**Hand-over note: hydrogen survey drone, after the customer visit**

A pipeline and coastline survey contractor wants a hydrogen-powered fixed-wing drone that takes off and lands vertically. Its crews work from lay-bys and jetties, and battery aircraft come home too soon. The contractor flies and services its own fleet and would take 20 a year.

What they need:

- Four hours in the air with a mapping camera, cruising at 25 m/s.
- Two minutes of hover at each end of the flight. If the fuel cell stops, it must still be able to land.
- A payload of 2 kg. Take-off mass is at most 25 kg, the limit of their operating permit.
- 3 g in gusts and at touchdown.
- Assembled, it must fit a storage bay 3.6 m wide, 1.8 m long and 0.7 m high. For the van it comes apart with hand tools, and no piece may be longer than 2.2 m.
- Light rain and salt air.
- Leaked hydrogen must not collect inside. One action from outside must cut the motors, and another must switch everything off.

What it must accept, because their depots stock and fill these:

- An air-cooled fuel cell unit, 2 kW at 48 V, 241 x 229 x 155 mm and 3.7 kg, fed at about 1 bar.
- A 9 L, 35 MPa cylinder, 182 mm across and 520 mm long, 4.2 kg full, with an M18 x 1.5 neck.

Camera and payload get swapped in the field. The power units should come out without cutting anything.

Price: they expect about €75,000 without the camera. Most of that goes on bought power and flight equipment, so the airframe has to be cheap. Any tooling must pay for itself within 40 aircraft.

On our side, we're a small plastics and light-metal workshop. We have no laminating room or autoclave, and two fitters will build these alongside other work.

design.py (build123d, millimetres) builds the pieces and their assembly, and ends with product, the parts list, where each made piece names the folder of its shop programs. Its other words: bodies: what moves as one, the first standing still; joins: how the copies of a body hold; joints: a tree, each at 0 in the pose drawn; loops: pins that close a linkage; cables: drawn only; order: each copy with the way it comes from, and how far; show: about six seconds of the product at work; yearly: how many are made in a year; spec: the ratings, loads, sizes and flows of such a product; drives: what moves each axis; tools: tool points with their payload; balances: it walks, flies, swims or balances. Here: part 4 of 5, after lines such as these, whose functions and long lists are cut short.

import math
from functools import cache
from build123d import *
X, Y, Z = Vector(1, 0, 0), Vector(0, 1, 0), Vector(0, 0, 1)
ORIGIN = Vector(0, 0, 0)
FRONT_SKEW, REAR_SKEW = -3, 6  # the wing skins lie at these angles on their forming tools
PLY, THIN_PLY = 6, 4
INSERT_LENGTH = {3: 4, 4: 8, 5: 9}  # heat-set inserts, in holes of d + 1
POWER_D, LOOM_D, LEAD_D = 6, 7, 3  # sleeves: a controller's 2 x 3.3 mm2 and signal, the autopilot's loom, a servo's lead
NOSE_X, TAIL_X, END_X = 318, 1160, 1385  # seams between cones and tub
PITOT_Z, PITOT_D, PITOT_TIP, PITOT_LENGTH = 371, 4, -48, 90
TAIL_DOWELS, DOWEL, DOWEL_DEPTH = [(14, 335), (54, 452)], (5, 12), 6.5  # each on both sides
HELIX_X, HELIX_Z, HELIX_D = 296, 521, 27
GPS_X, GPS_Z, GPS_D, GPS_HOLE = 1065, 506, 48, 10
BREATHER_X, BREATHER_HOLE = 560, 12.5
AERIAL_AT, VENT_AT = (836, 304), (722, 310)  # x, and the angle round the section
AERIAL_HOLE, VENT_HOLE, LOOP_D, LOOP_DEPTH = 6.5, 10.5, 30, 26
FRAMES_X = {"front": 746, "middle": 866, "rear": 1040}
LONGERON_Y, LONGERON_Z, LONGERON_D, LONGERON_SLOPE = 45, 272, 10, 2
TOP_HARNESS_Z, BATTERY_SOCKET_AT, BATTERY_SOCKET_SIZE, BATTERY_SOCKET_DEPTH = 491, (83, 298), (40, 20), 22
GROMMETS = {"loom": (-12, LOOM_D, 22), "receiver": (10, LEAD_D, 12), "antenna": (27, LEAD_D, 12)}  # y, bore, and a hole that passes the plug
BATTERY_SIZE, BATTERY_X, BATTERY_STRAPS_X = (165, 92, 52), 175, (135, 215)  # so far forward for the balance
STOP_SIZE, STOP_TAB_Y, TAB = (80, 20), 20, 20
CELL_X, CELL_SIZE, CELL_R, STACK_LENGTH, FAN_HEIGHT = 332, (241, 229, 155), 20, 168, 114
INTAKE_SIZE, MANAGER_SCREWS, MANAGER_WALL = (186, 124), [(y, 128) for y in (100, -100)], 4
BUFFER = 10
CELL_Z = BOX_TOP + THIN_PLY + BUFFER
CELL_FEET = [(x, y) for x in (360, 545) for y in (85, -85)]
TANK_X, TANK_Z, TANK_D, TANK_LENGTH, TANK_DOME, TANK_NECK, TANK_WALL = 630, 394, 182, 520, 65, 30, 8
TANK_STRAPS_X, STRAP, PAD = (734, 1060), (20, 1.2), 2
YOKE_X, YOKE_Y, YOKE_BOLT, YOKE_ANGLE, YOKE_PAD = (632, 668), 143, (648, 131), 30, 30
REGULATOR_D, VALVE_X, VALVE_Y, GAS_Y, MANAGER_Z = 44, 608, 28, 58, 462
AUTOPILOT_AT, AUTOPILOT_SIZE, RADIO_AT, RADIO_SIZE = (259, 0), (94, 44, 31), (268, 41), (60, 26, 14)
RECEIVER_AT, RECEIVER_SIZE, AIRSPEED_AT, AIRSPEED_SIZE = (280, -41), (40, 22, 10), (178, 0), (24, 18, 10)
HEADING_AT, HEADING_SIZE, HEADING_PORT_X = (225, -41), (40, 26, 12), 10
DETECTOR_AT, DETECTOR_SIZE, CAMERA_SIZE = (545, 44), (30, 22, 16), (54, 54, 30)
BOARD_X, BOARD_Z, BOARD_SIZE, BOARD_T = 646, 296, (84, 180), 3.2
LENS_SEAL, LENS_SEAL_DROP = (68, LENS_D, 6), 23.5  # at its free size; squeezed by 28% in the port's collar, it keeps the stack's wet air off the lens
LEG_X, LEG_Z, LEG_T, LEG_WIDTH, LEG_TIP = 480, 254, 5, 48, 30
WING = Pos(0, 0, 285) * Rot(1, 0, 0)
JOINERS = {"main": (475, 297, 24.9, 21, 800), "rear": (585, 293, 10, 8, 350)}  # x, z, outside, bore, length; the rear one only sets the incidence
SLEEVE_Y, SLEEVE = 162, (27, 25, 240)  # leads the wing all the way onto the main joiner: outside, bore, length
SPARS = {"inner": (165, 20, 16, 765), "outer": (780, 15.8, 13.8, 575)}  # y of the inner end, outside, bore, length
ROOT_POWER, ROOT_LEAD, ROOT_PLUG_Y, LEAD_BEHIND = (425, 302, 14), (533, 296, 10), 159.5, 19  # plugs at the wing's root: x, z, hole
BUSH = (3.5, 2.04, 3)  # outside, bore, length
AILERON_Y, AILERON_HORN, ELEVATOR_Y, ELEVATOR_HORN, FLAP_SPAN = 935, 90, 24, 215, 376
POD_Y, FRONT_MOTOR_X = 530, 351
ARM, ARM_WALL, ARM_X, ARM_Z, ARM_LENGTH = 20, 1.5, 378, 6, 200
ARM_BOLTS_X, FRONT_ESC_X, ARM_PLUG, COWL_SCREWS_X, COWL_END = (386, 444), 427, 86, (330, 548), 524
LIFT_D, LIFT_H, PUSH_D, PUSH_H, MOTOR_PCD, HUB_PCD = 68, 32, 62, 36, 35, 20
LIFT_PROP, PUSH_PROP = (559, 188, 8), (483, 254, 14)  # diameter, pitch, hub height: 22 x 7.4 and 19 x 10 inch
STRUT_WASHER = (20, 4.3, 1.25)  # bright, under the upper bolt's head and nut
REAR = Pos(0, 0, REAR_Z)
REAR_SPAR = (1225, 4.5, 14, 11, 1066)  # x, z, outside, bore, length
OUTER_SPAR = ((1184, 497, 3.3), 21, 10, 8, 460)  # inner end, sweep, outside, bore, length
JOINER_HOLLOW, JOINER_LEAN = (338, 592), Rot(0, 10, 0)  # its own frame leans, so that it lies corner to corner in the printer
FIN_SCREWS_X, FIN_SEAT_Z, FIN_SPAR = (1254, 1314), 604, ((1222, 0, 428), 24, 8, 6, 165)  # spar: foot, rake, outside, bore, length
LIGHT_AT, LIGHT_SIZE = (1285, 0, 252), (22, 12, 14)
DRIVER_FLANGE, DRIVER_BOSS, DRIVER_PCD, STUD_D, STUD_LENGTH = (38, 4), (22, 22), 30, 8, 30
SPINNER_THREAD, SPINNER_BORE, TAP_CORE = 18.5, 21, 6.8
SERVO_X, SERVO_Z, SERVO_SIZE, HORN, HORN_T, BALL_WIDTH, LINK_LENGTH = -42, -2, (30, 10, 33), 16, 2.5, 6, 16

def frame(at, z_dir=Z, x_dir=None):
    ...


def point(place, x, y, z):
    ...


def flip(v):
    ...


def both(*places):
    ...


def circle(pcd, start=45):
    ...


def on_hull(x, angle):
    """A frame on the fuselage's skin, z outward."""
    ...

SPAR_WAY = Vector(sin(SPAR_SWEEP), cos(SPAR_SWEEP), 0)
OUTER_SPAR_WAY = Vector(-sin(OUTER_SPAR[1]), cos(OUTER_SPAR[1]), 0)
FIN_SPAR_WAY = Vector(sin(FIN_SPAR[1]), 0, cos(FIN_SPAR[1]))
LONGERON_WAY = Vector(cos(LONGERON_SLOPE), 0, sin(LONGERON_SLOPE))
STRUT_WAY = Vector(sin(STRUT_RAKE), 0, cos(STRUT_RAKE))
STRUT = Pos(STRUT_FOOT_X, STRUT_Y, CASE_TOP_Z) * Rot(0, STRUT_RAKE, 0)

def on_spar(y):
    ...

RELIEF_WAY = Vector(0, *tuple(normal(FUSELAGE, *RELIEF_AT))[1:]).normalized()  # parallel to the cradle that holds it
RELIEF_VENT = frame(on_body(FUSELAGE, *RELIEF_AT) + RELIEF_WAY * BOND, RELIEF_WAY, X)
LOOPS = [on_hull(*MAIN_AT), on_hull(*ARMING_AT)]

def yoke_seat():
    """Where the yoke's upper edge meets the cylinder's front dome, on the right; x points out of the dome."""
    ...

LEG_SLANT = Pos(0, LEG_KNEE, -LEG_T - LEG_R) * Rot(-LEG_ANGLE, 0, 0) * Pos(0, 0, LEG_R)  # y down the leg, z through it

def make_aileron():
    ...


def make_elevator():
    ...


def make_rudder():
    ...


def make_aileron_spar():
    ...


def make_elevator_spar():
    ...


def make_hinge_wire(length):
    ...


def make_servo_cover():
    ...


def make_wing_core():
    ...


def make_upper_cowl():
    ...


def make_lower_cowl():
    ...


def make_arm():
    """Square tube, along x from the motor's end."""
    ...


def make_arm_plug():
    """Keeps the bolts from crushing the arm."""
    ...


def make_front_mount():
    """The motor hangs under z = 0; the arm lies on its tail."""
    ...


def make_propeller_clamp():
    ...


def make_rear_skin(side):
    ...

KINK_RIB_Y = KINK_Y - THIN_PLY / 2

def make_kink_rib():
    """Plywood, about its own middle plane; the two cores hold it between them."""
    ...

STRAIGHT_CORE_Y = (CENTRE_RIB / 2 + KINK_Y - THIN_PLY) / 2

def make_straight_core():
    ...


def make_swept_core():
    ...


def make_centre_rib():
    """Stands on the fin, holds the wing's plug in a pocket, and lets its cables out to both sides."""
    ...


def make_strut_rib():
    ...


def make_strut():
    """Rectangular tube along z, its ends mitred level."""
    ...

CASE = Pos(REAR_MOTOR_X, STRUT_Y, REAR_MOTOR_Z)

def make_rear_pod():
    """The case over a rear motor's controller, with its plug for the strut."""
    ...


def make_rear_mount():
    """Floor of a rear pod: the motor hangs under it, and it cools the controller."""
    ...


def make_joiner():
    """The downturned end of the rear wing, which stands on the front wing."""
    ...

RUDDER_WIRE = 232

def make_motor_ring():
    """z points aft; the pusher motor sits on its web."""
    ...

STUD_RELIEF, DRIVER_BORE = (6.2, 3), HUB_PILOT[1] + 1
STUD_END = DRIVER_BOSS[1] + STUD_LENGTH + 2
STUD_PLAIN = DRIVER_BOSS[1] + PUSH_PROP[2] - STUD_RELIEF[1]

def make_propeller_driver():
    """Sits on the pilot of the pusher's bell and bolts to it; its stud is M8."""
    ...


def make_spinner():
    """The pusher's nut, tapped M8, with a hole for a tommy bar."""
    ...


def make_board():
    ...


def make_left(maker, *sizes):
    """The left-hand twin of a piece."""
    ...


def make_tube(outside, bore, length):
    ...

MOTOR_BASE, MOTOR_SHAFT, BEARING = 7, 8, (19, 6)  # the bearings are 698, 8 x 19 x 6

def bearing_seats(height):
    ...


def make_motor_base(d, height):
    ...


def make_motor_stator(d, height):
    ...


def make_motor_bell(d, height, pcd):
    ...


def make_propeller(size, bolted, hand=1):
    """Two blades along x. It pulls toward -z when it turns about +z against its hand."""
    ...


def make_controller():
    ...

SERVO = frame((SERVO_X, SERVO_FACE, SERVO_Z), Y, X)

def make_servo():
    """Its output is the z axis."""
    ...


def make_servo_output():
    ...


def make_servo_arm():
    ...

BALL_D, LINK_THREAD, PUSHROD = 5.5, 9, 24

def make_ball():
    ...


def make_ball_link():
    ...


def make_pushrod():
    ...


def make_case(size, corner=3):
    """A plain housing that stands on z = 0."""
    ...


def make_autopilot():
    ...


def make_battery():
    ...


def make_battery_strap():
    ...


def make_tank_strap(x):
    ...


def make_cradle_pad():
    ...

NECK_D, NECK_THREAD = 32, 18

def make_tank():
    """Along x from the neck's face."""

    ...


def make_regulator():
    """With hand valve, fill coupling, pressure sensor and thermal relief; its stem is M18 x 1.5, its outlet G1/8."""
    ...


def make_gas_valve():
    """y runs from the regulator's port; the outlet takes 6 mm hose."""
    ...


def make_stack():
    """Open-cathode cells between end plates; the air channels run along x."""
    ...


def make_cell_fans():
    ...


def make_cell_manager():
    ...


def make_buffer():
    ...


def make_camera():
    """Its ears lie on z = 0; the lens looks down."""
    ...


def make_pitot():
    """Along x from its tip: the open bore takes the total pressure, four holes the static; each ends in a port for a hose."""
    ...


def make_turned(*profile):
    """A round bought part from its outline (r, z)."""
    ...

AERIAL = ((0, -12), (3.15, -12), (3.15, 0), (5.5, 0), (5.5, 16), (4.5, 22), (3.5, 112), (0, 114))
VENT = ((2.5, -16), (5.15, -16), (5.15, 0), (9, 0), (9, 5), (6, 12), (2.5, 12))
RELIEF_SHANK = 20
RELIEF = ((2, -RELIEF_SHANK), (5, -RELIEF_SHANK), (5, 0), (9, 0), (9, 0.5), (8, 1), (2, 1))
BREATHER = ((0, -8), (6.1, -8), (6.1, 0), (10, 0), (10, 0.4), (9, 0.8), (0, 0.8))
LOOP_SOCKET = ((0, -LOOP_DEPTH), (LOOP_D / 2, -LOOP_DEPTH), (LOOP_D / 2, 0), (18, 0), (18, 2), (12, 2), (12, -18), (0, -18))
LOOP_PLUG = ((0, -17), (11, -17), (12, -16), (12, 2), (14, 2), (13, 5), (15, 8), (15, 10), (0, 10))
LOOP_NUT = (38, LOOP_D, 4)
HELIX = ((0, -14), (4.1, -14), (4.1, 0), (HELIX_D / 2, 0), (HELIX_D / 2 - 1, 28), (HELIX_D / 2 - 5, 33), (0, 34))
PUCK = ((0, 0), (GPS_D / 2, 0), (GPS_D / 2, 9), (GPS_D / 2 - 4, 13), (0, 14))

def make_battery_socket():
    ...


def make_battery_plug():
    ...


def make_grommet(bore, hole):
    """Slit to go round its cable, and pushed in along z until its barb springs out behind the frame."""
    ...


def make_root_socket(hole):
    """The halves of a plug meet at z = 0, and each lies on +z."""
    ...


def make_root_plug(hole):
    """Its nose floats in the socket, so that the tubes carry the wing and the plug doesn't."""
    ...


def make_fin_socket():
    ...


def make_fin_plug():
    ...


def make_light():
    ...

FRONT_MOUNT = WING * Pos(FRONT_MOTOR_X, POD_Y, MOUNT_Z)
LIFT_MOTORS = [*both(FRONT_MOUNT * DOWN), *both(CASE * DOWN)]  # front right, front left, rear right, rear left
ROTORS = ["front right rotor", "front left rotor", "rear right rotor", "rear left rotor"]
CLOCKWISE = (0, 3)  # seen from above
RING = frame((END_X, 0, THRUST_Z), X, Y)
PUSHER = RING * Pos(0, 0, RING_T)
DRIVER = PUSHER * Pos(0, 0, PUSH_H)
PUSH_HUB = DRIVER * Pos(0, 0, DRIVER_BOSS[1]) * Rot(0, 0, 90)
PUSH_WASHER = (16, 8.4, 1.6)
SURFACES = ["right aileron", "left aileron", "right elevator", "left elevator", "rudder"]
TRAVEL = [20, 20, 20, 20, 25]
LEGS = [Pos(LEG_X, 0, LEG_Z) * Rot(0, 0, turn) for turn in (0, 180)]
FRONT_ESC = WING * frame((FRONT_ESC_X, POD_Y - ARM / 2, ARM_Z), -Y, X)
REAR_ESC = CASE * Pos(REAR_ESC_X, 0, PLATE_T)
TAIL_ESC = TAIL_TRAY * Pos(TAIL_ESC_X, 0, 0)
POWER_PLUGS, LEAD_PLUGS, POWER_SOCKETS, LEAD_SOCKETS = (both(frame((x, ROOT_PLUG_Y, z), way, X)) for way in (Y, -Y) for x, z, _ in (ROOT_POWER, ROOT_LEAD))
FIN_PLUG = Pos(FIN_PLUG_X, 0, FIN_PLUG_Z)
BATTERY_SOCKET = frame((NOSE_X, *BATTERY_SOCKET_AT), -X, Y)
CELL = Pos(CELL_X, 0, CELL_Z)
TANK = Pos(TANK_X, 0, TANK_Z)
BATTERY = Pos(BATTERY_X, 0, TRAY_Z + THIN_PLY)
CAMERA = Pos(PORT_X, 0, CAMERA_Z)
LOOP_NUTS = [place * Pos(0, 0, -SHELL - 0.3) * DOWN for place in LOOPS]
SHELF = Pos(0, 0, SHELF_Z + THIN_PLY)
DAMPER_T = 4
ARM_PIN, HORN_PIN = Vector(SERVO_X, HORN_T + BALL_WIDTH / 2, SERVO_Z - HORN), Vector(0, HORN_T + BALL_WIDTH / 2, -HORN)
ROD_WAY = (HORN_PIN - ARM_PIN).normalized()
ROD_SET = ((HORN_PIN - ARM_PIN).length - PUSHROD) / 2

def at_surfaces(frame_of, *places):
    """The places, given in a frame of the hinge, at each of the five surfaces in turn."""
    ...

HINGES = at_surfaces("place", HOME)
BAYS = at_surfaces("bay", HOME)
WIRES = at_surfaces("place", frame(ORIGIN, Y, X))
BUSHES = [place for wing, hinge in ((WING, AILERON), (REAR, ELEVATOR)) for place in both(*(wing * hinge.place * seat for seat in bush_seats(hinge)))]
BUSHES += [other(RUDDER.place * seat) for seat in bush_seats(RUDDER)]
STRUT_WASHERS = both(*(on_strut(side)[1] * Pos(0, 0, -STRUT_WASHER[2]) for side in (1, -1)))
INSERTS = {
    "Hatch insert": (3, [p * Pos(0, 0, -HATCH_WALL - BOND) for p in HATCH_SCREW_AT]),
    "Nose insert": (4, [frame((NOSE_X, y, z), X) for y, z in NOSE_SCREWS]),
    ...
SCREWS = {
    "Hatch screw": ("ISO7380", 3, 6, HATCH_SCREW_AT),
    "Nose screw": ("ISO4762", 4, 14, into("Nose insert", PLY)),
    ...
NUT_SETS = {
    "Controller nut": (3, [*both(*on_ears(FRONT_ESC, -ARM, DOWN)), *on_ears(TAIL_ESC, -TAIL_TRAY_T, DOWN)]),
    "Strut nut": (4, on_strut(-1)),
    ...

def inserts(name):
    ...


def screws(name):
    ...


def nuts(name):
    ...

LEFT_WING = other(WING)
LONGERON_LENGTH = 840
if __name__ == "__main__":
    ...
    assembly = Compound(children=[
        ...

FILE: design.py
        WING * make_upper_cowl(),  # Right upper cowl-1
        LEFT_WING * make_left(make_upper_cowl),  # Left upper cowl-1
        WING * make_lower_cowl(),  # Right lower cowl-1
        LEFT_WING * make_left(make_lower_cowl),  # Left lower cowl-1
        WING * make_aileron_spar(),  # Right aileron spar-1
        LEFT_WING * make_left(make_aileron_spar),  # Left aileron spar-1
        WING * make_wing_core(),  # Right wing core-1
        LEFT_WING * make_left(make_wing_core),  # Left wing core-1
        *[place * make_tube(*SLEEVE) for place in both(frame((JOINERS["main"][0], SLEEVE_Y, JOINERS["main"][1]), Y))],  # Sleeve
        *[place * make_tube(*SPARS["inner"][1:]) for place in both(WING * frame(on_spar(SPARS["inner"][0]), SPAR_WAY))],  # Inner spar
        *[place * make_tube(*SPARS["outer"][1:]) for place in both(WING * frame(on_spar(SPARS["outer"][0]), SPAR_WAY))],  # Outer spar
        *[place * make_arm() for place in both(WING * Pos(ARM_X, POD_Y, ARM_Z))],  # Arm
        *[place * make_arm_plug() for place in both(WING * Pos(ARM_X, POD_Y, ARM_Z))],  # Arm plug
        *[place * make_front_mount() for place in both(FRONT_MOUNT)],  # Front mount
        REAR * Rot(0, 0, -REAR_SKEW) * make_rear_skin(1),  # Rear upper skin-1
        REAR * Rot(0, 0, -REAR_SKEW) * make_rear_skin(-1),  # Rear lower skin-1
        REAR * make_centre_rib(),  # Centre rib-1
        REAR * make_strut_rib(),  # Right strut rib-1
        REAR * make_left(make_strut_rib),  # Left strut rib-1
        REAR * make_elevator_spar(),  # Right elevator spar-1
        REAR * make_left(make_elevator_spar),  # Left elevator spar-1
        JOINER_LEAN * make_joiner(),  # Right joiner-1
        JOINER_LEAN * make_left(make_joiner),  # Left joiner-1
        *[place * make_kink_rib() for place in both(REAR * Pos(0, KINK_RIB_Y, 0))],  # Rear kink rib
        *[place * make_straight_core() for place in both(REAR * Pos(0, STRAIGHT_CORE_Y, 0))],  # Rear straight core
        REAR * make_swept_core(),  # Right swept core-1
        REAR * make_left(make_swept_core),  # Left swept core-1
        REAR * frame((REAR_SPAR[0], -REAR_SPAR[4] / 2, REAR_SPAR[1]), Y) * make_tube(*REAR_SPAR[2:]),  # Rear spar-1
        *[place * make_tube(*OUTER_SPAR[2:]) for place in both(REAR * frame(OUTER_SPAR[0], OUTER_SPAR_WAY))],  # Rear outer spar
        *[place * make_strut() for place in both(STRUT)],  # Strut
        *[place * make_tube(*STRUT_WASHER) for place in STRUT_WASHERS],  # Strut washer
        *[place * make_rear_pod() for place in both(CASE)],  # Rear pod
        *[place * make_rear_mount() for place in both(CASE)],  # Rear mount
        HINGES[0] * make_aileron(),  # Right aileron-1
        HINGES[1] * make_left(make_aileron),  # Left aileron-1
        HINGES[2] * make_elevator(),  # Right elevator-1
        HINGES[3] * make_left(make_elevator),  # Left elevator-1
        HINGES[4] * make_rudder(),  # Rudder-1
        *[place * make_hinge_wire(FLAP_SPAN) for place in WIRES[:4]],  # Hinge wire
        WIRES[4] * make_hinge_wire(RUDDER_WIRE),  # Rudder wire-1
        *[place * make_tube(*BUSH) for place in BUSHES],  # Hinge bush
        *[place * make_servo_cover() for place in (BAYS[0], BAYS[2])],  # Right servo cover
        *[place * make_left(make_servo_cover) for place in (BAYS[1], BAYS[3], BAYS[4])],  # Left servo cover
        *[place * make_servo() for place in at_surfaces("bay", SERVO)],  # Servo
        *[place * make_servo_output() for place in at_surfaces("bay", SERVO)],  # Servo output
        *[place * make_servo_arm() for place in at_surfaces("bay", frame(SERVO.position, Y, -Z))],  # Servo arm
        *[place * make_ball() for place in at_surfaces("bay", frame(ARM_PIN, Y, X), frame(HORN_PIN, Y, X))],  # Link ball
        *[place * make_ball_link() for place in at_surfaces("bay", frame(ARM_PIN, Y, ROD_WAY), frame(HORN_PIN, Y, -ROD_WAY))],  # Ball link
        *[place * make_pushrod() for place in at_surfaces("bay", frame(ARM_PIN + ROD_WAY * ROD_SET, -ROD_WAY, Y))],  # Pushrod
        *[place * make_motor_base(LIFT_D, LIFT_H) for place in LIFT_MOTORS],  # Lift motor base
        *[place * make_motor_stator(LIFT_D, LIFT_H) for place in LIFT_MOTORS],  # Lift motor stator
        *[place * Pos(0, 0, z) * make_tube(BEARING[0], MOTOR_SHAFT, BEARING[1]) for place in LIFT_MOTORS for z in bearing_seats(LIFT_H)],  # Lift motor bearing
        *[place * make_motor_bell(LIFT_D, LIFT_H, HUB_PCD) for place in LIFT_MOTORS],  # Lift motor bell
        *[LIFT_MOTORS[k] * Pos(0, 0, LIFT_H) * make_propeller(LIFT_PROP, True, -1) for k in CLOCKWISE],  # Clockwise propeller
        *[LIFT_MOTORS[k] * Pos(0, 0, LIFT_H) * make_propeller(LIFT_PROP, True) for k in range(4) if k not in CLOCKWISE],  # Anticlockwise propeller
        *[place * Pos(0, 0, LIFT_H + LIFT_PROP[2]) * make_propeller_clamp() for place in LIFT_MOTORS],  # Propeller clamp
        RING * make_motor_ring(),  # Motor ring-1
        PUSHER * make_motor_base(PUSH_D, PUSH_H),  # Pusher motor base-1
        PUSHER * make_motor_stator(PUSH_D, PUSH_H),  # Pusher motor stator-1
        *[PUSHER * Pos(0, 0, z) * make_tube(BEARING[0], MOTOR_SHAFT, BEARING[1]) for z in bearing_seats(PUSH_H)],  # Pusher motor bearing
        PUSHER * make_motor_bell(PUSH_D, PUSH_H, DRIVER_PCD),  # Pusher motor bell-1
        DRIVER * make_propeller_driver(),  # Propeller driver-1
        PUSH_HUB * make_propeller(PUSH_PROP, False, -1),  # Pusher propeller-1
        PUSH_HUB * Pos(0, 0, PUSH_PROP[2]) * make_tube(*PUSH_WASHER),  # Propeller washer-1
        PUSH_HUB * Pos(0, 0, PUSH_PROP[2] + PUSH_WASHER[2]) * make_spinner(),  # Spinner-1
        *[place * make_controller() for place in (*both(FRONT_ESC), *both(REAR_ESC), TAIL_ESC)],  # Motor controller
        CELL * make_stack(),  # Fuel cell stack-1
        CELL * make_cell_fans(),  # Fuel cell fans-1
        CELL * make_cell_manager(),  # Fuel cell manager-1
        *[Pos(x, y, CELL_Z - BUFFER) * make_buffer() for x, y in CELL_FEET],  # Rubber buffer
        TANK * make_tank(),  # Hydrogen cylinder-1
        TANK * make_regulator(),  # Regulator-1
        Pos(VALVE_X, VALVE_Y, TANK_Z) * make_gas_valve(),  # Gas valve-1
        Pos(TANK_STRAPS_X[0], 0, 0) * make_tank_strap(TANK_STRAPS_X[0]),  # Front cylinder strap-1
        Pos(TANK_STRAPS_X[1], 0, 0) * make_tank_strap(TANK_STRAPS_X[1]),  # Rear cylinder strap-1
        *[Pos(x, 0, TANK_Z) * Rot(210, 0, 0) * make_cradle_pad() for x in FRAMES_X.values()],  # Cradle pad
        *[place * Pos(PAD / 2, 0, 0) * make_case((PAD, YOKE_PAD, PLY), 0.3) for place in both(yoke_seat())],  # Yoke pad
        frame((TANK_X + TANK_LENGTH, 0, TANK_Z), X) * make_tube(20, 0, TAIL_X - PLY - TANK_X - TANK_LENGTH),  # Cylinder stop-1
        BATTERY * make_battery(),  # Battery-1
        *[Pos(x, 0, BATTERY.position.Z) * make_battery_strap() for x in BATTERY_STRAPS_X],  # Battery strap
        Pos(BOARD_X, 0, BOARD_Z) * make_board(),  # Distribution board-1
        SHELF * Pos(*AUTOPILOT_AT) * make_case((*AUTOPILOT_SIZE[:2], DAMPER_T)),  # Damping pad-1
        SHELF * Pos(*AUTOPILOT_AT, DAMPER_T) * make_autopilot(),  # Autopilot-1
        SHELF * Pos(*RADIO_AT) * make_case(RADIO_SIZE),  # Data radio-1
        SHELF * Pos(*RECEIVER_AT) * make_case(RECEIVER_SIZE),  # Control receiver-1
        SHELF * Pos(*HEADING_AT) * make_case(HEADING_SIZE),  # Heading receiver-1
        SHELF * Pos(*AIRSPEED_AT) * make_case(AIRSPEED_SIZE),  # Airspeed sensor-1
        Pos(*DETECTOR_AT, CELL_Z + CELL_SIZE[2]) * make_case(DETECTOR_SIZE),  # Hydrogen detector-1

        CAMERA * make_camera(),  # Camera-1
        CAMERA * Pos(0, 0, -LENS_SEAL_DROP) * make_tube(*LENS_SEAL),  # Lens seal-1
        Pos(PITOT_TIP, 0, PITOT_Z) * make_pitot(),  # Pitot probe-1
        Pos(HELIX_X, 0, HELIX_Z) * make_turned(*HELIX),  # Heading antenna-1
        Pos(GPS_X, 0, GPS_Z) * make_turned(*PUCK),  # Satellite receiver-1
        on_hull(*AERIAL_AT) * make_turned(*AERIAL),  # Data antenna-1
        on_hull(*VENT_AT) * make_turned(*VENT),  # Gas vent-1
        RELIEF_VENT * make_turned(*RELIEF),  # Relief vent-1
        on_hull(BREATHER_X, 90) * make_turned(*BREATHER),  # Breather-1
        LOOPS[0] * make_turned(*LOOP_SOCKET),  # Main socket-1
        LOOPS[0] * make_turned(*LOOP_PLUG),  # Main plug-1
        LOOPS[1] * make_turned(*LOOP_SOCKET),  # Arming socket-1
        LOOPS[1] * make_turned(*LOOP_PLUG),  # Arming plug-1
        *[place * make_tube(*LOOP_NUT) for place in LOOP_NUTS],  # Socket nut
        BATTERY_SOCKET * make_battery_socket(),  # Battery socket-1
        BATTERY_SOCKET * make_battery_plug(),  # Battery plug-1
        *[place * make_root_socket(ROOT_POWER[2]) for place in POWER_SOCKETS],  # Power socket
        *[place * make_root_plug(ROOT_POWER[2]) for place in POWER_PLUGS],  # Power plug
        *[place * make_root_socket(ROOT_LEAD[2]) for place in LEAD_SOCKETS],  # Servo socket
        *[place * make_root_plug(ROOT_LEAD[2]) for place in LEAD_PLUGS],  # Servo plug
        FIN_PLUG * make_fin_socket(),  # Rear wing socket-1
        FIN_PLUG * make_fin_plug(),  # Rear wing plug-1
        frame((NOSE_X, GROMMETS["loom"][0], TOP_HARNESS_Z), X) * make_grommet(*GROMMETS["loom"][1:]),  # Loom grommet-1
        *[frame((NOSE_X, GROMMETS[lead][0], TOP_HARNESS_Z), X) * make_grommet(*GROMMETS[lead][1:]) for lead in ("receiver", "antenna")],  # Lead grommet
        Pos(LIGHT_AT) * make_light(),  # Tail light-1
        *inserts("Hatch insert"),  # Hatch insert
        *inserts("Nose insert"),  # Nose insert
        *inserts("Deck insert"),  # Deck insert
        *inserts("Board insert"),  # Board insert
        *inserts("Leg insert"),  # Leg insert
        *inserts("Ring insert"),  # Ring insert
        *inserts("Camera insert"),  # Camera insert
        *inserts("Fin insert"),  # Fin insert
        *inserts("Lock insert"),  # Lock insert
        *inserts("Foot insert"),  # Foot insert
        *inserts("Cowl insert"),  # Cowl insert
        *inserts("Pod insert"),  # Pod insert
        *screws("Hatch screw"),  # Hatch screw
        *screws("Nose screw"),  # Nose screw
        *screws("Deck screw"),  # Deck screw
        *screws("Board screw"),  # Board screw
        *screws("Leg bolt"),  # Leg bolt
        *screws("Ring screw"),  # Ring screw
        *screws("Keel bolt"),  # Keel bolt
        *screws("Door screw"),  # Door screw
        *screws("Yoke bolt"),  # Yoke bolt
        *screws("Bracket bolt"),  # Bracket bolt
        *screws("Fin screw"),  # Fin screw
        *screws("Lock screw"),  # Lock screw
        *screws("Foot screw"),  # Foot screw
        *screws("Cowl screw"),  # Cowl screw
        *screws("Pod screw"),  # Pod screw
        *screws("Manager screw"),  # Manager screw
        *screws("Camera screw"),  # Camera screw
        *screws("Motor screw"),  # Motor screw
        *screws("Tray screw"),  # Tray screw
        *screws("Propeller screw"),  # Propeller screw
        *screws("Driver screw"),  # Driver screw
        *screws("Arm bolt"),  # Arm bolt
        *screws("Arm controller screw"),  # Arm controller screw
        *screws("Pod controller screw"),  # Pod controller screw
        *screws("Tail controller screw"),  # Tail controller screw
        *screws("Strut bolt"),  # Strut bolt
        *screws("Servo screw"),  # Servo screw
        *screws("Cover screw"),  # Cover screw
        *screws("Link screw"),  # Link screw
        *nuts("Controller nut"),  # Controller nut
        *nuts("Strut nut"),  # Strut nut
        *nuts("Buffer nut"),  # Buffer nut
        *nuts("Yoke nut"),  # Yoke nut
        *nuts("Bracket nut"),  # Bracket nut
        *nuts("Relief nut"),  # Relief nut
        *nuts("Link nut"),  # Link nut
    ])

# ================================================================ The product

PALE, DARK, BLACK = "#d5d6cd paint", "#55545a paint", "#1c1c1e plastic"
SIDES = ("Right", "Left")


def made(material, finish, *names, **more):
    return {name: {"folder": name.lower().replace(" ", "_"), "material": material, "finish": finish, **more} for name in names}


def paired(*names):
    return [f"{side} {name}" for name in names for side in SIDES]


def bought(what, material, finish, grams, **more):
    return {"bought": what, "material": material, "finish": finish, "grams": grams, **more}


def thread(d, pitch, start, end, male=False):
    return {"male": male, "d": d, "pitch": pitch, "from": list(start), "to": list(end)}


def carbon(outside, bore, length):
    grams = round(math.pi / 4 * (outside**2 - bore**2) * length * 0.00155)
    return bought(f"carbon fibre tube {outside} x {bore} x {length}", "carbon fibre", "black", grams)


def motor(name, what, height, pcd, grams):
    base = [thread(4, 0.7, (x, y, 0), (x, y, MOTOR_BASE)) for x, y in circle(MOTOR_PCD)]
    bell = [thread(3, 0.5, (x, y, height), (x, y, height - 5.5)) for x, y in circle(pcd)]
    return {f"{name} base": bought(what, "aluminium 7075", "black anodised", round(0.17 * grams), threads=base),
            f"{name} stator": bought(what, "copper on silicon steel", "copper", round(0.44 * grams)),
            f"{name} bearing": bought(what, "bearing steel", "steel", 7),
            f"{name} bell": bought(what, "aluminium and steel", "black anodised", round(0.35 * grams), threads=bell)}


def feet(*which):
    return [thread(4, 0.7, (x - CELL_X, y, 0), (x - CELL_X, y, BUFFER + 2)) for x, y in (CELL_FEET[k] for k in which)]


SERVO_UNIT = "digital wing servo 30 x 10 x 33, 5 V, steel gears 300:1, 1 N m, magnetic sensor, with arm"
LINK_UNIT = "ball link M3, ball 5.5, bore 2"
CELL_UNIT = "air-cooled PEM fuel cell system 2 kW 48 V, with intake filter, fans, purge valve and a power manager that limits the charge and blocks back-feed"
LOOP_UNIT = "anti-spark loop plug and sealed panel socket M30, 250 A 60 V, with two pilot contacts of 10 A"
BATTERY_UNIT = "keyed 2-pole plug and panel socket 250 A 60 V"
# The wings' plugs mate as the wings go on; their contacts float by 0.5
WING_PLUGS = {"Power": ("14 mm round, 2 x 60 A and signal", 7), "Servo": ("10 mm round, 3 x 4 A", 3), "Rear wing": ("27 x 14, 4 x 60 A and 8 x 4 A", 14)}
WEBBING = f"polyester cam strap {STRAP[0]} mm"

pieces = {
    **made("ASA", PALE, "Tub", "Hatch", "Rear upper skin", "Rear lower skin", *paired("upper skin", "lower skin")),
    **made("PA12", PALE, "Nose cone", "Tail cone", "Upper fin", "Outlet", "Payload door", *paired("wing tip", "upper cowl", "lower cowl", "joiner", "aileron", "elevator", "servo cover")),
    **made("PA12", "#b4b2ae paint", *paired("inlet"), inside="#2c302c paint"),
    **made("PA12", DARK, "Lower fin", "Rudder"),
    **made("PA12", BLACK, "Nose cap", "Exhaust", "Receiver base", "Fin shoe", "Rear pod", *paired("root fairing", "strut rib")),
    **made("PA12", "grey plastic", "Front box", "Rear box", "Hatch lug", "Arm plug", "Centre rib", *paired("root rib", "joiner rib", "pod rib", "foot rib", "aileron spar", "elevator spar")),
    **made("plywood", "birch", "Nose frame", "Tail frame", "Front cradle", "Middle cradle", "Rear cradle", "Sill", "Deck", "Battery tray", "Shelf", "Cheek",
           "Battery stop", "Yoke", "Rear kink rib"),
    **made("foam", "black", "Gasket"),
    **made("foam", "#d9cf9c plastic", "Rear straight core", *paired("wing core", "swept core")),  # rigid polyurethane, 150 kg/m3
    **made("aluminium 7075-T6", "black anodised", "Leg"),
    **made("aluminium 7075-T6", "aluminium", "Keel post"),
    **made("aluminium 6061-T6", "black anodised", "Arm", "Strut", "Front mount", "Rear mount", "Propeller clamp"),
    **made("aluminium 6061-T6", "aluminium", "Payload rail", "Motor ring"),
    **made("aluminium 5052-H32", "aluminium", "Tail tray", "Relief bracket"),
    **made("aluminium 7075-T6", "aluminium", "Propeller driver", threads=[thread(STUD_D, 1.25, Z * (STUD_PLAIN + STUD_RELIEF[1]), Z * STUD_END, True)]),
    **made("aluminium 6061-T6", "aluminium", "Spinner", threads=[thread(STUD_D, 1.25, ORIGIN, Z * SPINNER_THREAD)]),
    **made("stainless steel 304", "stainless steel", "Hinge wire", "Rudder wire"),
    **made("FR4", "green", "Distribution board"),
    "Longeron": carbon(LONGERON_D, LONGERON_D - 2, LONGERON_LENGTH),
    "Main joiner tube": carbon(*JOINERS["main"][2:]),
    "Rear joiner tube": carbon(*JOINERS["rear"][2:]),
    "Sleeve": carbon(*SLEEVE),
    "Inner spar": carbon(*SPARS["inner"][1:]),
    "Outer spar": carbon(*SPARS["outer"][1:]),
    "Rear spar": carbon(*REAR_SPAR[2:]),
    "Rear outer spar": carbon(*OUTER_SPAR[2:]),
    "Fin spar": carbon(*FIN_SPAR[2:]),
    **motor("Lift motor", "brushless outrunner motor 6012, 210 KV, 50 V, 2.2 kW, with Hall sensor for parking", LIFT_H, HUB_PCD, 310),
    **motor("Pusher motor", "brushless outrunner motor 5418, 200 KV, 50 V, 1.8 kW", PUSH_H, DRIVER_PCD, 380),
    "Clockwise propeller": bought("carbon propeller 22 x 7.4 CW", "carbon fibre", "black", 48),
    "Anticlockwise propeller": bought("carbon propeller 22 x 7.4 CCW", "carbon fibre", "black", 48),
    "Pusher propeller": bought("carbon pusher propeller 19 x 10", "carbon fibre", "black", 55),
    "Propeller washer": {"bought": "ISO7089 M8"},
    "Tail dowel": {"bought": f"ISO2338 {DOWEL[0]}x{DOWEL[1]}", "finish": "stainless steel"},
    "Strut washer": bought("mudguard washer 4.3 x 20 x 1.25", "stainless steel", "stainless steel", 3),
    "Motor controller": bought("brushless motor controller 60 A 60 V, potted on a heat sink", "aluminium", "#3a3f4a anodised", 55),
    "Servo": bought(SERVO_UNIT, "aluminium", "#b02020 anodised", 26),
    "Servo output": bought(SERVO_UNIT, "steel", "steel", 2),
    "Servo arm": bought(SERVO_UNIT, "aluminium", "aluminium", 1),
    "Ball link": bought(LINK_UNIT, "PA6", BLACK, 0.5, threads=[thread(3, 0.5, X * LINK_LENGTH, X * (LINK_LENGTH - LINK_THREAD))]),
    "Link ball": bought(LINK_UNIT, "brass", "brass", 0.6),
    "Hinge bush": bought("polymer plain bush 2 x 3.5 x 3", "acetal", "grey plastic", 0.03),
    "Pushrod": {"bought": f"ROD M3x{PUSHROD}"},
    "Fuel cell stack": bought(CELL_UNIT, "graphite", "#3c3e42 paint", 2750,
                              threads=feet(0, 1) + [thread(4, 0.7, (STACK_LENGTH, y, z), (STACK_LENGTH - 10, y, z)) for y, z in MANAGER_SCREWS]),
    "Fuel cell fans": bought(CELL_UNIT, "PA6-GF30", BLACK, 550, threads=feet(2, 3)),
    "Fuel cell manager": bought(CELL_UNIT, "aluminium", "#27509b anodised", 400),
    "Rubber buffer": bought("rubber buffer mount 10 x 10 M4, two studs 10 mm", "rubber and steel", "black", 4,
                            threads=[thread(4, 0.7, ORIGIN, -Z * BUFFER, True), thread(4, 0.7, Z * BUFFER, Z * 2 * BUFFER, True)]),
    "Hydrogen cylinder": bought("carbon-wrapped hydrogen cylinder 9 L 35 MPa, neck M18 x 1.5, weighed full", "carbon fibre", "#25272b paint", 4200,
                                threads=[thread(NECK_THREAD, 1.5, ORIGIN, X * 24)]),
    "Regulator": bought("hydrogen regulator 35 MPa to 1 bar, with hand valve, fill coupling, pressure sensor and thermal relief", "aluminium", "aluminium", 420,
                        threads=[thread(NECK_THREAD, 1.5, ORIGIN, X * 20, True), thread(9.7, 0.907, (VALVE_X - TANK_X, VALVE_Y, 0), (VALVE_X - TANK_X, VALVE_Y - 10, 0))]),
    "Gas valve": bought("hydrogen solenoid valve 2/2, closed at rest, 12 V 3 W, G1/8 to 6 mm hose", "stainless steel", "stainless steel", 130,
                        threads=[thread(9.7, 0.907, ORIGIN, -Y * 8, True)]),
    "Front cylinder strap": bought(WEBBING, "fabric", "#d2601a fabric", 25, flexible=True),
    "Rear cylinder strap": bought(WEBBING, "fabric", "#d2601a fabric", 25, flexible=True),
    "Battery strap": bought(f"hook-and-loop strap {STRAP[0]} mm", "fabric", "black fabric", 8, flexible=True),
    "Cradle pad": bought(f"self-adhesive EPDM strip {PLY} x {PAD}", "rubber EPDM", "black rubber", 3),
    "Yoke pad": bought(f"self-adhesive EPDM strip {PLY} x {PAD}", "rubber EPDM", "black rubber", 0.5),
    "Leg shoe": bought(f"push-on rubber foot for flat bar {LEG_TIP} x {LEG_T}", "rubber", "#b9b8b0 rubber", 8),
    "Cylinder stop": bought("self-adhesive rubber bumper 20 x 4", "rubber", "black rubber", 2),
    "Battery": bought("lithium polymer battery 12S 44.4 V 6 Ah 35 C, with 200 A fuse, thermistor, and a protection board that balances it and reports by CAN", "lithium polymer", "#2d5fa8 plastic", 1800),
    "Damping pad": bought("self-adhesive damping foam pad 4 mm", "foam", "grey", 2),
    "Autopilot": bought("autopilot 5 V 3 W with three inertial sensors, barometer and compass", "aluminium", "#e0701c anodised", 75),
    "Data radio": bought("data radio 900 MHz, 5 V 4 W", "aluminium", "black anodised", 40),
    "Control receiver": bought("control receiver 2.4 GHz, 5 V", "ABS", BLACK, 10),
    "Heading receiver": bought("satellite receiver for an active antenna, 5 V 1 W, that gives the heading from a second receiver's data", "aluminium", "black anodised", 25),
    "Airspeed sensor": bought("air data sensor, 5 V, with a differential gauge and a barometer on its static port", "ABS", "white plastic", 6),
    "Hydrogen detector": bought("hydrogen leak detector, 5 V", "ABS", "yellow plastic", 12),
    "Camera": bought("mapping camera 26 MP, 5 V 4 W", "aluminium", "black anodised", 210),
    "Lens seal": bought("EPDM foam ring 68 x 53 x 6", "foam", "black", 1),
    "Pitot probe": bought(f"pitot-static probe {PITOT_D} x {PITOT_LENGTH}", "stainless steel", "stainless steel", 9),
    "Heading antenna": bought("helix satellite antenna 27 x 34", "ABS", "#c9cbd2 plastic", 18),
    "Satellite receiver": bought("satellite receiver with compass, 48 mm, 5 V", "ABS", BLACK, 33),
    "Data antenna": bought("whip antenna 900 MHz, bulkhead SMA", "TPU", BLACK, 14),
    "Gas vent": bought("bulkhead vent fitting for 6 mm hose", "aluminium", "aluminium", 6),
    "Relief vent": bought("flush bulkhead vent fitting M10 x 1 for 4 mm high-pressure hose, with blow-off cap", "stainless steel", "#d5d6cd paint", 12,
                          threads=[thread(10, 1, -Z * 2, -Z * RELIEF_SHANK, True)]),
    "Breather": bought("flush breather 12 mm, with a rain-tight PTFE membrane", "PA6", "#d5d6cd plastic", 2),
    **{f"{name} socket": bought(LOOP_UNIT, "PA6", BLACK, 30, threads=[thread(LOOP_D, 1.5, -Z, -Z * 10, True)]) for name in ("Main", "Arming")},
    "Main plug": bought(LOOP_UNIT, "PA6", "yellow plastic", 24),
    "Arming plug": bought(LOOP_UNIT, "PA6", "red plastic", 24),
    "Socket nut": bought("slotted ring nut M30 x 1.5, 38 x 4", "PA6", BLACK, 2, threads=[thread(LOOP_D, 1.5, ORIGIN, Z * LOOP_NUT[2])]),
    "Battery socket": bought(BATTERY_UNIT, "PA6", BLACK, 26),
    "Battery plug": bought(BATTERY_UNIT, "PA6", "yellow plastic", 24),
    **{f"{name} {half}": bought(f"keyed blind-mate {half}, {what}", "PA6", "yellow plastic", grams) for name, (what, grams) in WING_PLUGS.items() for half in ("socket", "plug")},
    "Loom grommet": bought(f"slit push-in rubber grommet, bore {LOOM_D}, hole {GROMMETS['loom'][2]}, panel {PLY}", "rubber EPDM", "black rubber", 4),
    "Lead grommet": bought(f"slit push-in rubber grommet, bore {LEAD_D}, hole {GROMMETS['antenna'][2]}, panel {PLY}", "rubber EPDM", "black rubber", 1),
    "Tail light": bought("white LED strobe 5 V 1 W", "PC", "white plastic", 5),
    **{name: {"bought": f"INSERT M{d}x{INSERT_LENGTH[d]}"} for name, (d, _) in INSERTS.items()},
    **{name: {"bought": f"{standard} {'M' * (standard != 'TAPPING')}{d}x{length}", "finish": "stainless steel"} for name, (standard, d, length, _) in SCREWS.items()},
    **{name: {"bought": {2: "ISO4032 M2", 10: "ISO4035 M10x1"}.get(d, f"ISO10511 M{d}"), "finish": "stainless steel"} for name, (d, _) in NUT_SETS.items()},
}


def copies(name, first=1, count=1):
    return [f"{name}-{k}" for k in range(first, first + count)]


def share(name, k, count):
    """The copies of a piece that go to the k-th of several like units."""
    return copies(name, k * count + 1, count)


def axis_of(place, way=Z):
    return list(point(place, *way) - place.position)


LIFT_PROPS = ["Clockwise propeller-1", "Anticlockwise propeller-1", "Anticlockwise propeller-2", "Clockwise propeller-2"]
FLAPS = [name.capitalize() + "-1" for name in SURFACES]
COVERS = ["Right servo cover-1", "Left servo cover-1", "Right servo cover-2", "Left servo cover-2", "Left servo cover-3"]

# ---- What moves
bodies = {"airframe": [], "pusher": ["Pusher motor bell-1", "Propeller driver-1", *copies("Driver screw", 1, 4), "Pusher propeller-1", "Propeller washer-1", "Spinner-1"]}
joints = [{"name": "pusher", "type": "hinge", "on": "airframe", "moves": "pusher", "at": list(PUSHER.position), "axis": list(X)}]
drives = [{"joint": "pusher", "by": ["Pusher motor base-1", "Pusher motor bell-1"], "rated": 1.8, "peak": 2.8, "speed": 51000}]
loops = []
for k, (name, place) in enumerate(zip(ROTORS, LIFT_MOTORS)):
    bodies[name] = [f"Lift motor bell-{k + 1}", LIFT_PROPS[k], f"Propeller clamp-{k + 1}", *share("Propeller screw", k, 4)]
    joints.append({"name": name, "type": "hinge", "on": "airframe", "moves": name, "at": list(place.position), "axis": axis_of(place)})
    drives.append({"joint": name, "by": [f"Lift motor base-{k + 1}", f"Lift motor bell-{k + 1}"], "rated": 2.0, "peak": 2.7, "speed": 43000})
for k, (name, travel) in enumerate(zip(SURFACES, TRAVEL)):
    output, arm_pin, horn_pin = (at_surfaces("bay", Pos(p))[k].position for p in (SERVO.position, ARM_PIN, HORN_PIN))
    along, pins = axis_of(BAYS[k], Y), [[f"{piece}-{2 * k + end}" for piece in ("Link ball", "Link screw", "Link nut")] for end in (1, 2)]
    bodies |= {f"{name} servo": [f"Servo output-{k + 1}", f"Servo arm-{k + 1}", *pins[0]], f"{name} pushrod": [f"Pushrod-{k + 1}", *share("Ball link", k, 2)],
               name: [FLAPS[k], *share("Hinge bush", k, 3), *pins[1]]}
    joints += [{"name": f"{name} servo", "type": "hinge", "on": "airframe", "moves": f"{name} servo", "at": list(output), "axis": along, "range": [-travel, travel]},
               {"name": f"{name} pushrod", "type": "hinge", "on": f"{name} servo", "moves": f"{name} pushrod", "at": list(arm_pin), "axis": along},
               {"name": name, "type": "hinge", "on": "airframe", "moves": name, "at": list(HINGES[k].position), "axis": along}]
    loops.append({"between": [f"{name} pushrod", name], "at": list(horn_pin), "axis": along})
    drives.append({"joint": f"{name} servo", "by": [f"Servo-{k + 1}", f"Servo output-{k + 1}"], "rated": 0.5, "peak": 1.0, "speed": 400})

# ---- What is bonded, pressed in or strapped
joins = []


def join(how, host, *others):
    numbered = lambda name: name if name[-1].isdigit() else name + "-1"
    joins.extend([numbered(name), numbered(host), how] for name in others)


FRAMES = ["Nose frame", "Front box", "Rear box", "Front cradle", "Middle cradle", "Rear cradle", "Tail frame"]
join("glue", "Tub", *FRAMES, "Sill-1", "Sill-2", "Exhaust", *paired("root fairing"))
# Panel fittings are bedded in sealant; the back nuts of the small ones aren't drawn
join("glue", "Tub", "Data antenna", "Gas vent", "Relief vent", "Main socket", "Arming socket")
join("glue", "Hatch", "Outlet", "Breather")
join("glue", "Nose frame", "Battery socket")
join("glue", "Nose cone", "Heading antenna")
for k in (1, 2):
    join("glue", f"Longeron-{k}", *FRAMES)
    join("glue", f"Sill-{k}", *FRAMES[3:6], *(f"Hatch lug-{n}" for n in range(k, 7, 2)))
    join("glue", f"Payload rail-{k}", "Front cradle", "Middle cradle")
    join("glue", f"Cheek-{k}", "Nose frame", "Battery tray", "Shelf")
    join("glue", "Battery tray", f"Battery stop-{k}")
    join("glue", "Yoke", f"Yoke pad-{k}")
    join("glue", f"Leg-{k}", f"Leg shoe-{k}")
    join("tie", f"Battery strap-{k}", "Battery", "Battery tray")  # closed by hook and loop
for k, name in enumerate(FRAMES[3:6]):
    join("glue", name, f"Cradle pad-{k + 1}")
for name in ("Front cylinder strap", "Rear cylinder strap"):
    join("tie", name, "Hydrogen cylinder", "Longeron-1", "Longeron-2")  # closed by a cam buckle, which isn't drawn
join("glue", "Main joiner tube", "Front box", *paired("root fairing"))
join("glue", "Rear joiner tube", "Rear box", *paired("root fairing"))
join("glue", "Nose frame", "Gasket")
join("glue", "Tail frame", "Tail cone", "Cylinder stop")
join("glue", "Tail cone", "Fin spar", "Upper fin", "Keel post", *copies("Tail dowel", 1, 4))
join("glue", "Upper fin", "Fin spar", "Rear wing socket")
join("glue", "Lower fin", "Fin shoe", "Rudder wire", "Tail light")
join("glue", "Nose cone", "Nose cap", *paired("inlet"))
join("glue", "Nose cap", "Pitot probe")
join("glue", "Camera", "Lens seal")
join("glue", "Receiver base", "Hatch")
# These units sit on double-sided foam tape, and peel off to be changed
join("glue", "Receiver base", "Satellite receiver")
join("glue", "Shelf", "Damping pad", "Data radio", "Control receiver", "Heading receiver", "Airspeed sensor")
join("glue", "Damping pad", "Autopilot")
join("glue", "Fuel cell manager", "Hydrogen detector")
# The wings are bonded shut, with their hinge wires in for life; servos and links come out from below
# Both skins lap onto the solid nose of the core, which backs their seam and holds them in line
join("glue", "Rear upper skin", "Rear lower skin", "Centre rib")
join("glue", "Centre rib", "Rear lower skin", "Rear spar", "Rear wing plug")
for k, side in enumerate(SIDES):
    n = k + 1
    inner, outer = [f"{side} {name} rib" for name in ("root", "joiner", "pod", "foot")], [f"{side} wing core", f"{side} wing tip"]
    join("glue", f"Inner spar-{n}", *inner, outer[0], f"Outer spar-{n}")
    join("glue", f"Outer spar-{n}", *outer)
    join("glue", f"Sleeve-{n}", *inner[:2], outer[0])
    join("glue", f"{side} upper skin", *inner, *outer, f"{side} aileron spar", f"{side} lower skin")
    join("glue", f"{side} lower skin", *inner, *outer, f"{side} aileron spar", f"{side} lower cowl")
    join("glue", f"{side} root fairing", f"Power socket-{n}", f"Servo socket-{n}")
    join("glue", f"{side} root rib", f"Power plug-{n}", f"Servo plug-{n}")
    join("glue", f"Arm-{n}", f"{side} pod rib", f"Arm plug-{n}")
    join("glue", f"{side} aileron spar", f"Hinge wire-{n}")
    join("glue", f"{side} elevator spar", f"Hinge wire-{n + 2}")
    straight = [f"Rear straight core-{n}", f"Rear kink rib-{n}", f"{side} strut rib"]
    swept = [f"{side} strut rib", f"{side} swept core", f"{side} joiner"]
    join("glue", "Rear spar", *straight, swept[1])
    join("glue", f"Rear outer spar-{n}", *swept)
    for name in ("Rear upper skin", "Rear lower skin"):
        join("glue", name, *straight, *swept[1:], f"{side} elevator spar")

# Medium thread locker, which a key undoes, on what turns or carries a motor; other screws without a locknut have a nylon patch
for k in range(len(ROTORS)):
    join("glue", f"Lift motor base-{k + 1}", *share("Motor screw", k, 4))
    join("glue", f"Lift motor bell-{k + 1}", *share("Propeller screw", k, 4))
    join("glue", f"Ring insert-{k + 1}", f"Ring screw-{k + 1}")
for k in range(len(SIDES)):
    join("glue", f"Front mount-{k + 1}", *share("Arm bolt", k, 2))
join("glue", "Pusher motor base", *share("Motor screw", 8, 2), *copies("Tray screw", 1, 2))
join("glue", "Pusher motor bell", *copies("Driver screw", 1, 4))
join("glue", "Propeller driver", "Spinner")
for k in range(len(SURFACES)):
    join("glue", f"Pushrod-{k + 1}", *share("Ball link", k, 2))
    join("glue", FLAPS[k], *share("Hinge bush", k, 3))
    for end in (1, 2):
        join("glue", f"Link screw-{2 * k + end}", f"Link nut-{2 * k + end}")

# These plugs are held by their sprung contacts, and pull out by hand
for name in ("Main", "Arming", "Battery"):
    join("press", f"{name} socket", f"{name} plug")

# The inserts are knurled and melted in, and drawn at the size of their holes
for k, side in enumerate(SIDES):
    join("press", f"{side} root rib", f"Lock insert-{k + 1}")
    join("press", f"{side} pod rib", f"Cowl insert-{k + 1}")
    join("press", f"{side} joiner", *share("Foot insert", k, 2))
    join("press", f"Rear pod-{k + 1}", *share("Pod insert", k, 4))
for k in range(1, 7):
    join("press", f"Hatch lug-{k}", f"Hatch insert-{k}")
join("press", "Nose cone", *copies("Nose insert", 1, 4))
join("press", "Front box", *copies("Leg insert", 1, 6), *share("Deck insert", 0, 2))
join("press", "Rear box", *copies("Board insert", 1, 6), *share("Deck insert", 1, 2))
join("press", "Tail cone", *copies("Ring insert", 1, 4))
join("press", "Payload door", *copies("Camera insert", 1, 4))
join("press", "Upper fin", *copies("Fin insert", 1, 2))


# ---- Order of assembly


def put(names, way=None, travel=60):
    names = [name if name[-1].isdigit() or name[0] == "@" else name + "-1" for name in ([names] if isinstance(names, str) else names)]
    return {"put": names} if way is None else {"put": names, "from": list(way), "travel": travel}


def drive_in(name, k=0, count=None, travel=40):
    """The step for the k-th set of screws, inserts or nuts, which all come from one side."""
    places = {**INSERTS, **SCREWS, **NUT_SETS}[name][-1]
    count = count or len(places)
    return put(share(name, k, count), axis_of(places[k * count]), travel)


def unit(name, steps, way=None, travel=60):
    """Built aside, then put in."""
    return [{"group": name, "steps": steps}, put("@" + name, way, travel)]


def motor_copies(name, k):
    return [f"{name} {part}-{k + 1}" for part in ("base", "stator", "bell")] + share(f"{name} bearing", k, 2)


def servo_steps(k):
    name, out, along = SURFACES[k], axis_of(BAYS[k], -Z), axis_of(at_surfaces("bay", frame(ORIGIN, Y))[k])
    rod_way = Vector(axis_of(BAYS[k], ROD_WAY))
    servo = [put(COVERS[k]), put([f"Servo-{k + 1}", f"Servo output-{k + 1}", f"Servo arm-{k + 1}"], axis_of(BAYS[k]), 30), drive_in("Servo screw", k, 2)]
    link = [put(f"Pushrod-{k + 1}"), *(put([f"Ball link-{2 * k + end}", f"Link ball-{2 * k + end}"], rod_way * s, 15) for end, s in ((1, -1), (2, 1)))]
    return [*unit(f"{name} servo set", servo, out, 30), drive_in("Cover screw", k, 4), *unit(f"{name} link", link, along, 12),
            drive_in("Link screw", k, 2, 15), drive_in("Link nut", k, 2, 6)]


def flap_steps(k):
    """The middle bush goes in through the lug's slot."""
    steps = [put(FLAPS[k])]
    for n in range(3 * k, 3 * k + 3):
        steps.append({**put(f"Hinge bush-{n + 1}"), "path": [axis_of(BUSHES[n], -Z * (BUSH[2] + 1)), axis_of(BUSHES[n], -X * 15)]})
    return unit(f"{SURFACES[k]} with bushes", steps, axis_of(HINGES[k], X), 30)


def hinge_steps(k, spar):
    return [put(spar), *flap_steps(k), put(f"Hinge wire-{k + 1}", axis_of(WIRES[k]), FLAP_SPAN + 10)]


def rotor_steps(k):
    out = axis_of(LIFT_MOTORS[k])
    return [put(LIFT_PROPS[k], out), put(f"Propeller clamp-{k + 1}", out), drive_in("Propeller screw", k, 4)]


def wing_steps(k):
    side, n, place = SIDES[k], k + 1, (WING, LEFT_WING)[k]
    up, out = Vector(axis_of(place)), Vector(axis_of(place, flip(SPAR_WAY) if k else SPAR_WAY))
    # The core drops over the ribs while their glue is wet, and sets their stations and twist
    ribs = [put(f"Inner spar-{n}"), put(f"{side} joiner rib", -out, 280), put(f"{side} root rib", -out), drive_in("Lock insert", k, 1),
            put([f"Power plug-{n}", f"Servo plug-{n}"], Y * (2 * k - 1), 20), put(f"Sleeve-{n}", Y * (1 - 2 * k), SLEEVE[2] + 10),
            put(f"{side} pod rib", out, 450), drive_in("Cowl insert", k, 1), put(f"{side} foot rib", out), put(f"Outer spar-{n}", out, 160),
            put(f"{side} wing core", up), put(f"{side} wing tip", out)]
    arm = [put(f"Front mount-{n}"), put(motor_copies("Lift motor", k), -up), drive_in("Motor screw", k, 4), put(f"Arm-{n}", up),
           put(f"Arm plug-{n}", -X, ARM_PLUG + 10), drive_in("Arm bolt", k, 2),
           put(f"Motor controller-{n}", axis_of(both(FRONT_ESC)[k])), drive_in("Arm controller screw", k, 2), drive_in("Controller nut", k, 2)]
    steps = [put(f"{side} lower skin"), *unit(f"{side} wing frame", ribs, up), *unit(f"{side} aileron set", hinge_steps(k, f"{side} aileron spar"), up),
             put(f"{side} upper skin", up), *servo_steps(k), *unit(f"{side} front lift unit", arm, -X, 130), put(f"{side} lower cowl", -up),
             put(f"{side} upper cowl", up), drive_in("Cowl screw", k, 2)]
    return [*unit(f"{side} wing", steps, Y * (1 - 2 * k), 270), drive_in("Lock screw", k, 1)]


def rear_wing_steps():
    ribs, rest = [put("Rear spar"), put("Centre rib", Y, 580)], []
    for k, side in enumerate(SIDES):
        n, out, swept = k + 1, Y * (1 - 2 * k), flip(OUTER_SPAR_WAY) if k else OUTER_SPAR_WAY
        ribs += [put(f"Rear straight core-{n}", Z), put(f"Rear kink rib-{n}", out, 140), put(f"{side} strut rib", out), put(f"Rear outer spar-{n}", swept),
                 put(f"{side} swept core", Z), put(f"{side} joiner", swept), drive_in("Foot insert", k, 2)]
        pod = [put(f"Rear mount-{n}"), put(motor_copies("Lift motor", k + 2), -Z), drive_in("Motor screw", k + 2, 4), put(f"Motor controller-{n + 2}", Z),
               drive_in("Pod controller screw", k, 2)]
        rest += [*servo_steps(k + 2), put(f"Strut-{n}", -STRUT_WAY), put(f"Rear pod-{n}", -STRUT_WAY), drive_in("Pod insert", k, 4),
                 put(f"Strut washer-{2 * k + 1}", out, 20), drive_in("Strut bolt", k, 2), put(f"Strut washer-{2 * k + 2}", -out, 20), drive_in("Strut nut", k, 2),
                 *unit(f"{side} rear lift unit", pod, -Z), drive_in("Pod screw", k, 4)]
    elevators = [step for k, side in enumerate(SIDES) for step in unit(f"{side} elevator set", hinge_steps(k + 2, f"{side} elevator spar"), Z)]
    steps = [*unit("rear wing frame", ribs), put("Rear lower skin", -STRUT_WAY, 80), put("Rear wing plug", -Z, 30), *elevators, put("Rear upper skin", Z), *rest]
    return [*unit("rear wing", steps, Z, 400), drive_in("Fin screw"), drive_in("Foot screw", 0, 2), drive_in("Foot screw", 1, 2)]


skeleton = [put(copies("Longeron", 1, 2)), *(put(name, -LONGERON_WAY, 400) for name in FRAMES[2::-1]), *(put(name, LONGERON_WAY, 450) for name in FRAMES[3:5]),
            put(copies("Payload rail", 1, 2), X, 140), *(put(name, LONGERON_WAY, 140) for name in FRAMES[5:]),
            drive_in("Leg insert"), drive_in("Deck insert"), drive_in("Board insert")]
rack = [put("Battery tray"), put(copies("Battery stop", 1, 2), Z), put(copies("Cheek", 1, 2), Z), put("Shelf", Z),
        put(["Damping pad", "Data radio", "Control receiver", "Heading receiver", "Airspeed sensor"], Z), put("Autopilot", Z),
        {**put("Battery"), "path": [[0, 0, STOP_SIZE[1] + 2], [-200, 0, 0]]}, {**put(copies("Battery strap", 1, 2)), "in_place": "threaded"}]
nose = [put("Nose cone"), drive_in("Nose insert"), put("Right inlet", Y), put("Left inlet", -Y), put("Nose cap", -X), put("Pitot probe", X, 300), put("Heading antenna", Z)]
keel = [put("Lower fin"), *flap_steps(4), put("Rudder wire", axis_of(WIRES[4]), RUDDER_WIRE + 20), put("Fin shoe", -Z),
        put("Tail light", X), *servo_steps(4)]
tail_tray = [put("Tail tray"), put("Motor controller-5", Z), drive_in("Tail controller screw"), drive_in("Controller nut", 2, 2)]
pusher = [put("Motor ring"), put(motor_copies("Pusher motor", 0), X), drive_in("Motor screw", 8, 2), *unit("pusher controller", tail_tray, -X), drive_in("Tray screw"),
          put("Propeller driver", X), drive_in("Driver screw")]
fuel_cell = [put(["Fuel cell stack", "Fuel cell fans", "Fuel cell manager"]), drive_in("Manager screw", travel=90),
             put(copies("Rubber buffer", 1, 4), -Z), put("Deck", -Z), drive_in("Buffer nut"), put("Hydrogen detector", Z)]
payload = [put("Payload door"), drive_in("Camera insert"), *unit("sealed camera", [put("Camera"), put("Lens seal", -Z, 15)], Z), drive_in("Camera screw")]
hatch = [put("Hatch"), put("Outlet", -Z), put("Breather", axis_of(on_hull(BREATHER_X, 90))), put("Receiver base", Z), put("Satellite receiver", Z)]
relief = [put("Relief vent", RELIEF_WAY), drive_in("Relief nut", 0, 1), put("Relief bracket", -RELIEF_WAY, 25), drive_in("Relief nut", 1, 1),
          drive_in("Bracket bolt"), drive_in("Bracket nut")]

# The wiring is done before the battery goes in, and nothing is live until the main plug does, last
order = [
    put("Tub"), *unit("skeleton", skeleton, Z, 200), put(copies("Sill", 1, 2), Z), put("Exhaust", Z),
    *(step for k in range(6) for step in unit(f"lug {k + 1}", [put(f"Hatch lug-{k + 1}"), drive_in("Hatch insert", k, 1)], Z)),
    put("Right root fairing", Y), put("Left root fairing", -Y), put("Main joiner tube", Y, 620), put("Rear joiner tube", Y, 500),
    put(["Power socket-1", "Servo socket-1"], Y, 20), put(["Power socket-2", "Servo socket-2"], -Y, 20),
    put("Data antenna", axis_of(on_hull(*AERIAL_AT))), put("Gas vent", axis_of(on_hull(*VENT_AT))), *relief,
    put("Main socket", axis_of(LOOPS[0])), put("Arming socket", axis_of(LOOPS[1])), *(put(f"Socket nut-{k + 1}", axis_of(LOOP_NUTS[k]), 30) for k in range(2)),
    put("Battery socket", -X), put(["Loom grommet", *copies("Lead grommet", 1, 2)], -X, 12),
    *unit("tail", [put("Tail cone"), put(copies("Tail dowel", 1, 4), -X, 15)], X, 150), drive_in("Ring insert"), put("Keel post", -Z, 70),
    *unit("keel", keel, -Z, 80), drive_in("Keel bolt"), put("Fin spar", FIN_SPAR_WAY), put("Upper fin", FIN_SPAR_WAY, 170), drive_in("Fin insert"),
    put("Rear wing socket", Z, 25),
    put(copies("Leg", 1, 2), -Z), drive_in("Leg bolt"), *(put(f"Leg shoe-{k + 1}", axis_of(leg * LEG_SLANT, Y), 25) for k, leg in enumerate(LEGS)),
    *unit("pusher unit", pusher, X, 100), drive_in("Ring screw"),
    put("Distribution board", Z, 120), drive_in("Board screw"),
    *unit("nose rack", rack, -X), put("Battery plug", -X, 30), *unit("nose", nose, -X, 260), drive_in("Nose screw"), put("Gasket", X),
    {"group": "fuel cell", "steps": fuel_cell}, {**put("@fuel cell"), "path": [[20, 0, 0], [0, 0, 260]]}, drive_in("Deck screw", travel=200),
    *unit("padded yoke", [put("Yoke"), put(copies("Yoke pad", 1, 2), X, 10)], Z), drive_in("Yoke bolt"),
    *({**put(f"Yoke nut-{k + 1}"), "path": [[0, 0, -10], [0, -s * 36, 0], [-30, 0, 0], [0, 0, 80]]} for k, s in enumerate((1, -1))),
    put(copies("Cradle pad", 1, 3), Z, 120), put("Cylinder stop", -X),
    *unit("gas store", [put("Hydrogen cylinder"), put("Regulator", -X), put("Gas valve", Y)], Z, 260),
    {**put(["Front cylinder strap", "Rear cylinder strap"]), "in_place": "threaded"},
    *unit("hatch", hatch, Z, 180), *(drive_in("Hatch screw", k, 1) for k in range(6)),
    *wing_steps(0), *wing_steps(1), *rear_wing_steps(),
    *(step for k in range(4) for step in rotor_steps(k)), put("Pusher propeller", X), put("Propeller washer", X), put("Spinner", X),
    *unit("payload", payload, -Z), drive_in("Door screw"), put("Main plug", axis_of(LOOPS[0])), put("Arming plug", axis_of(LOOPS[1])),
]
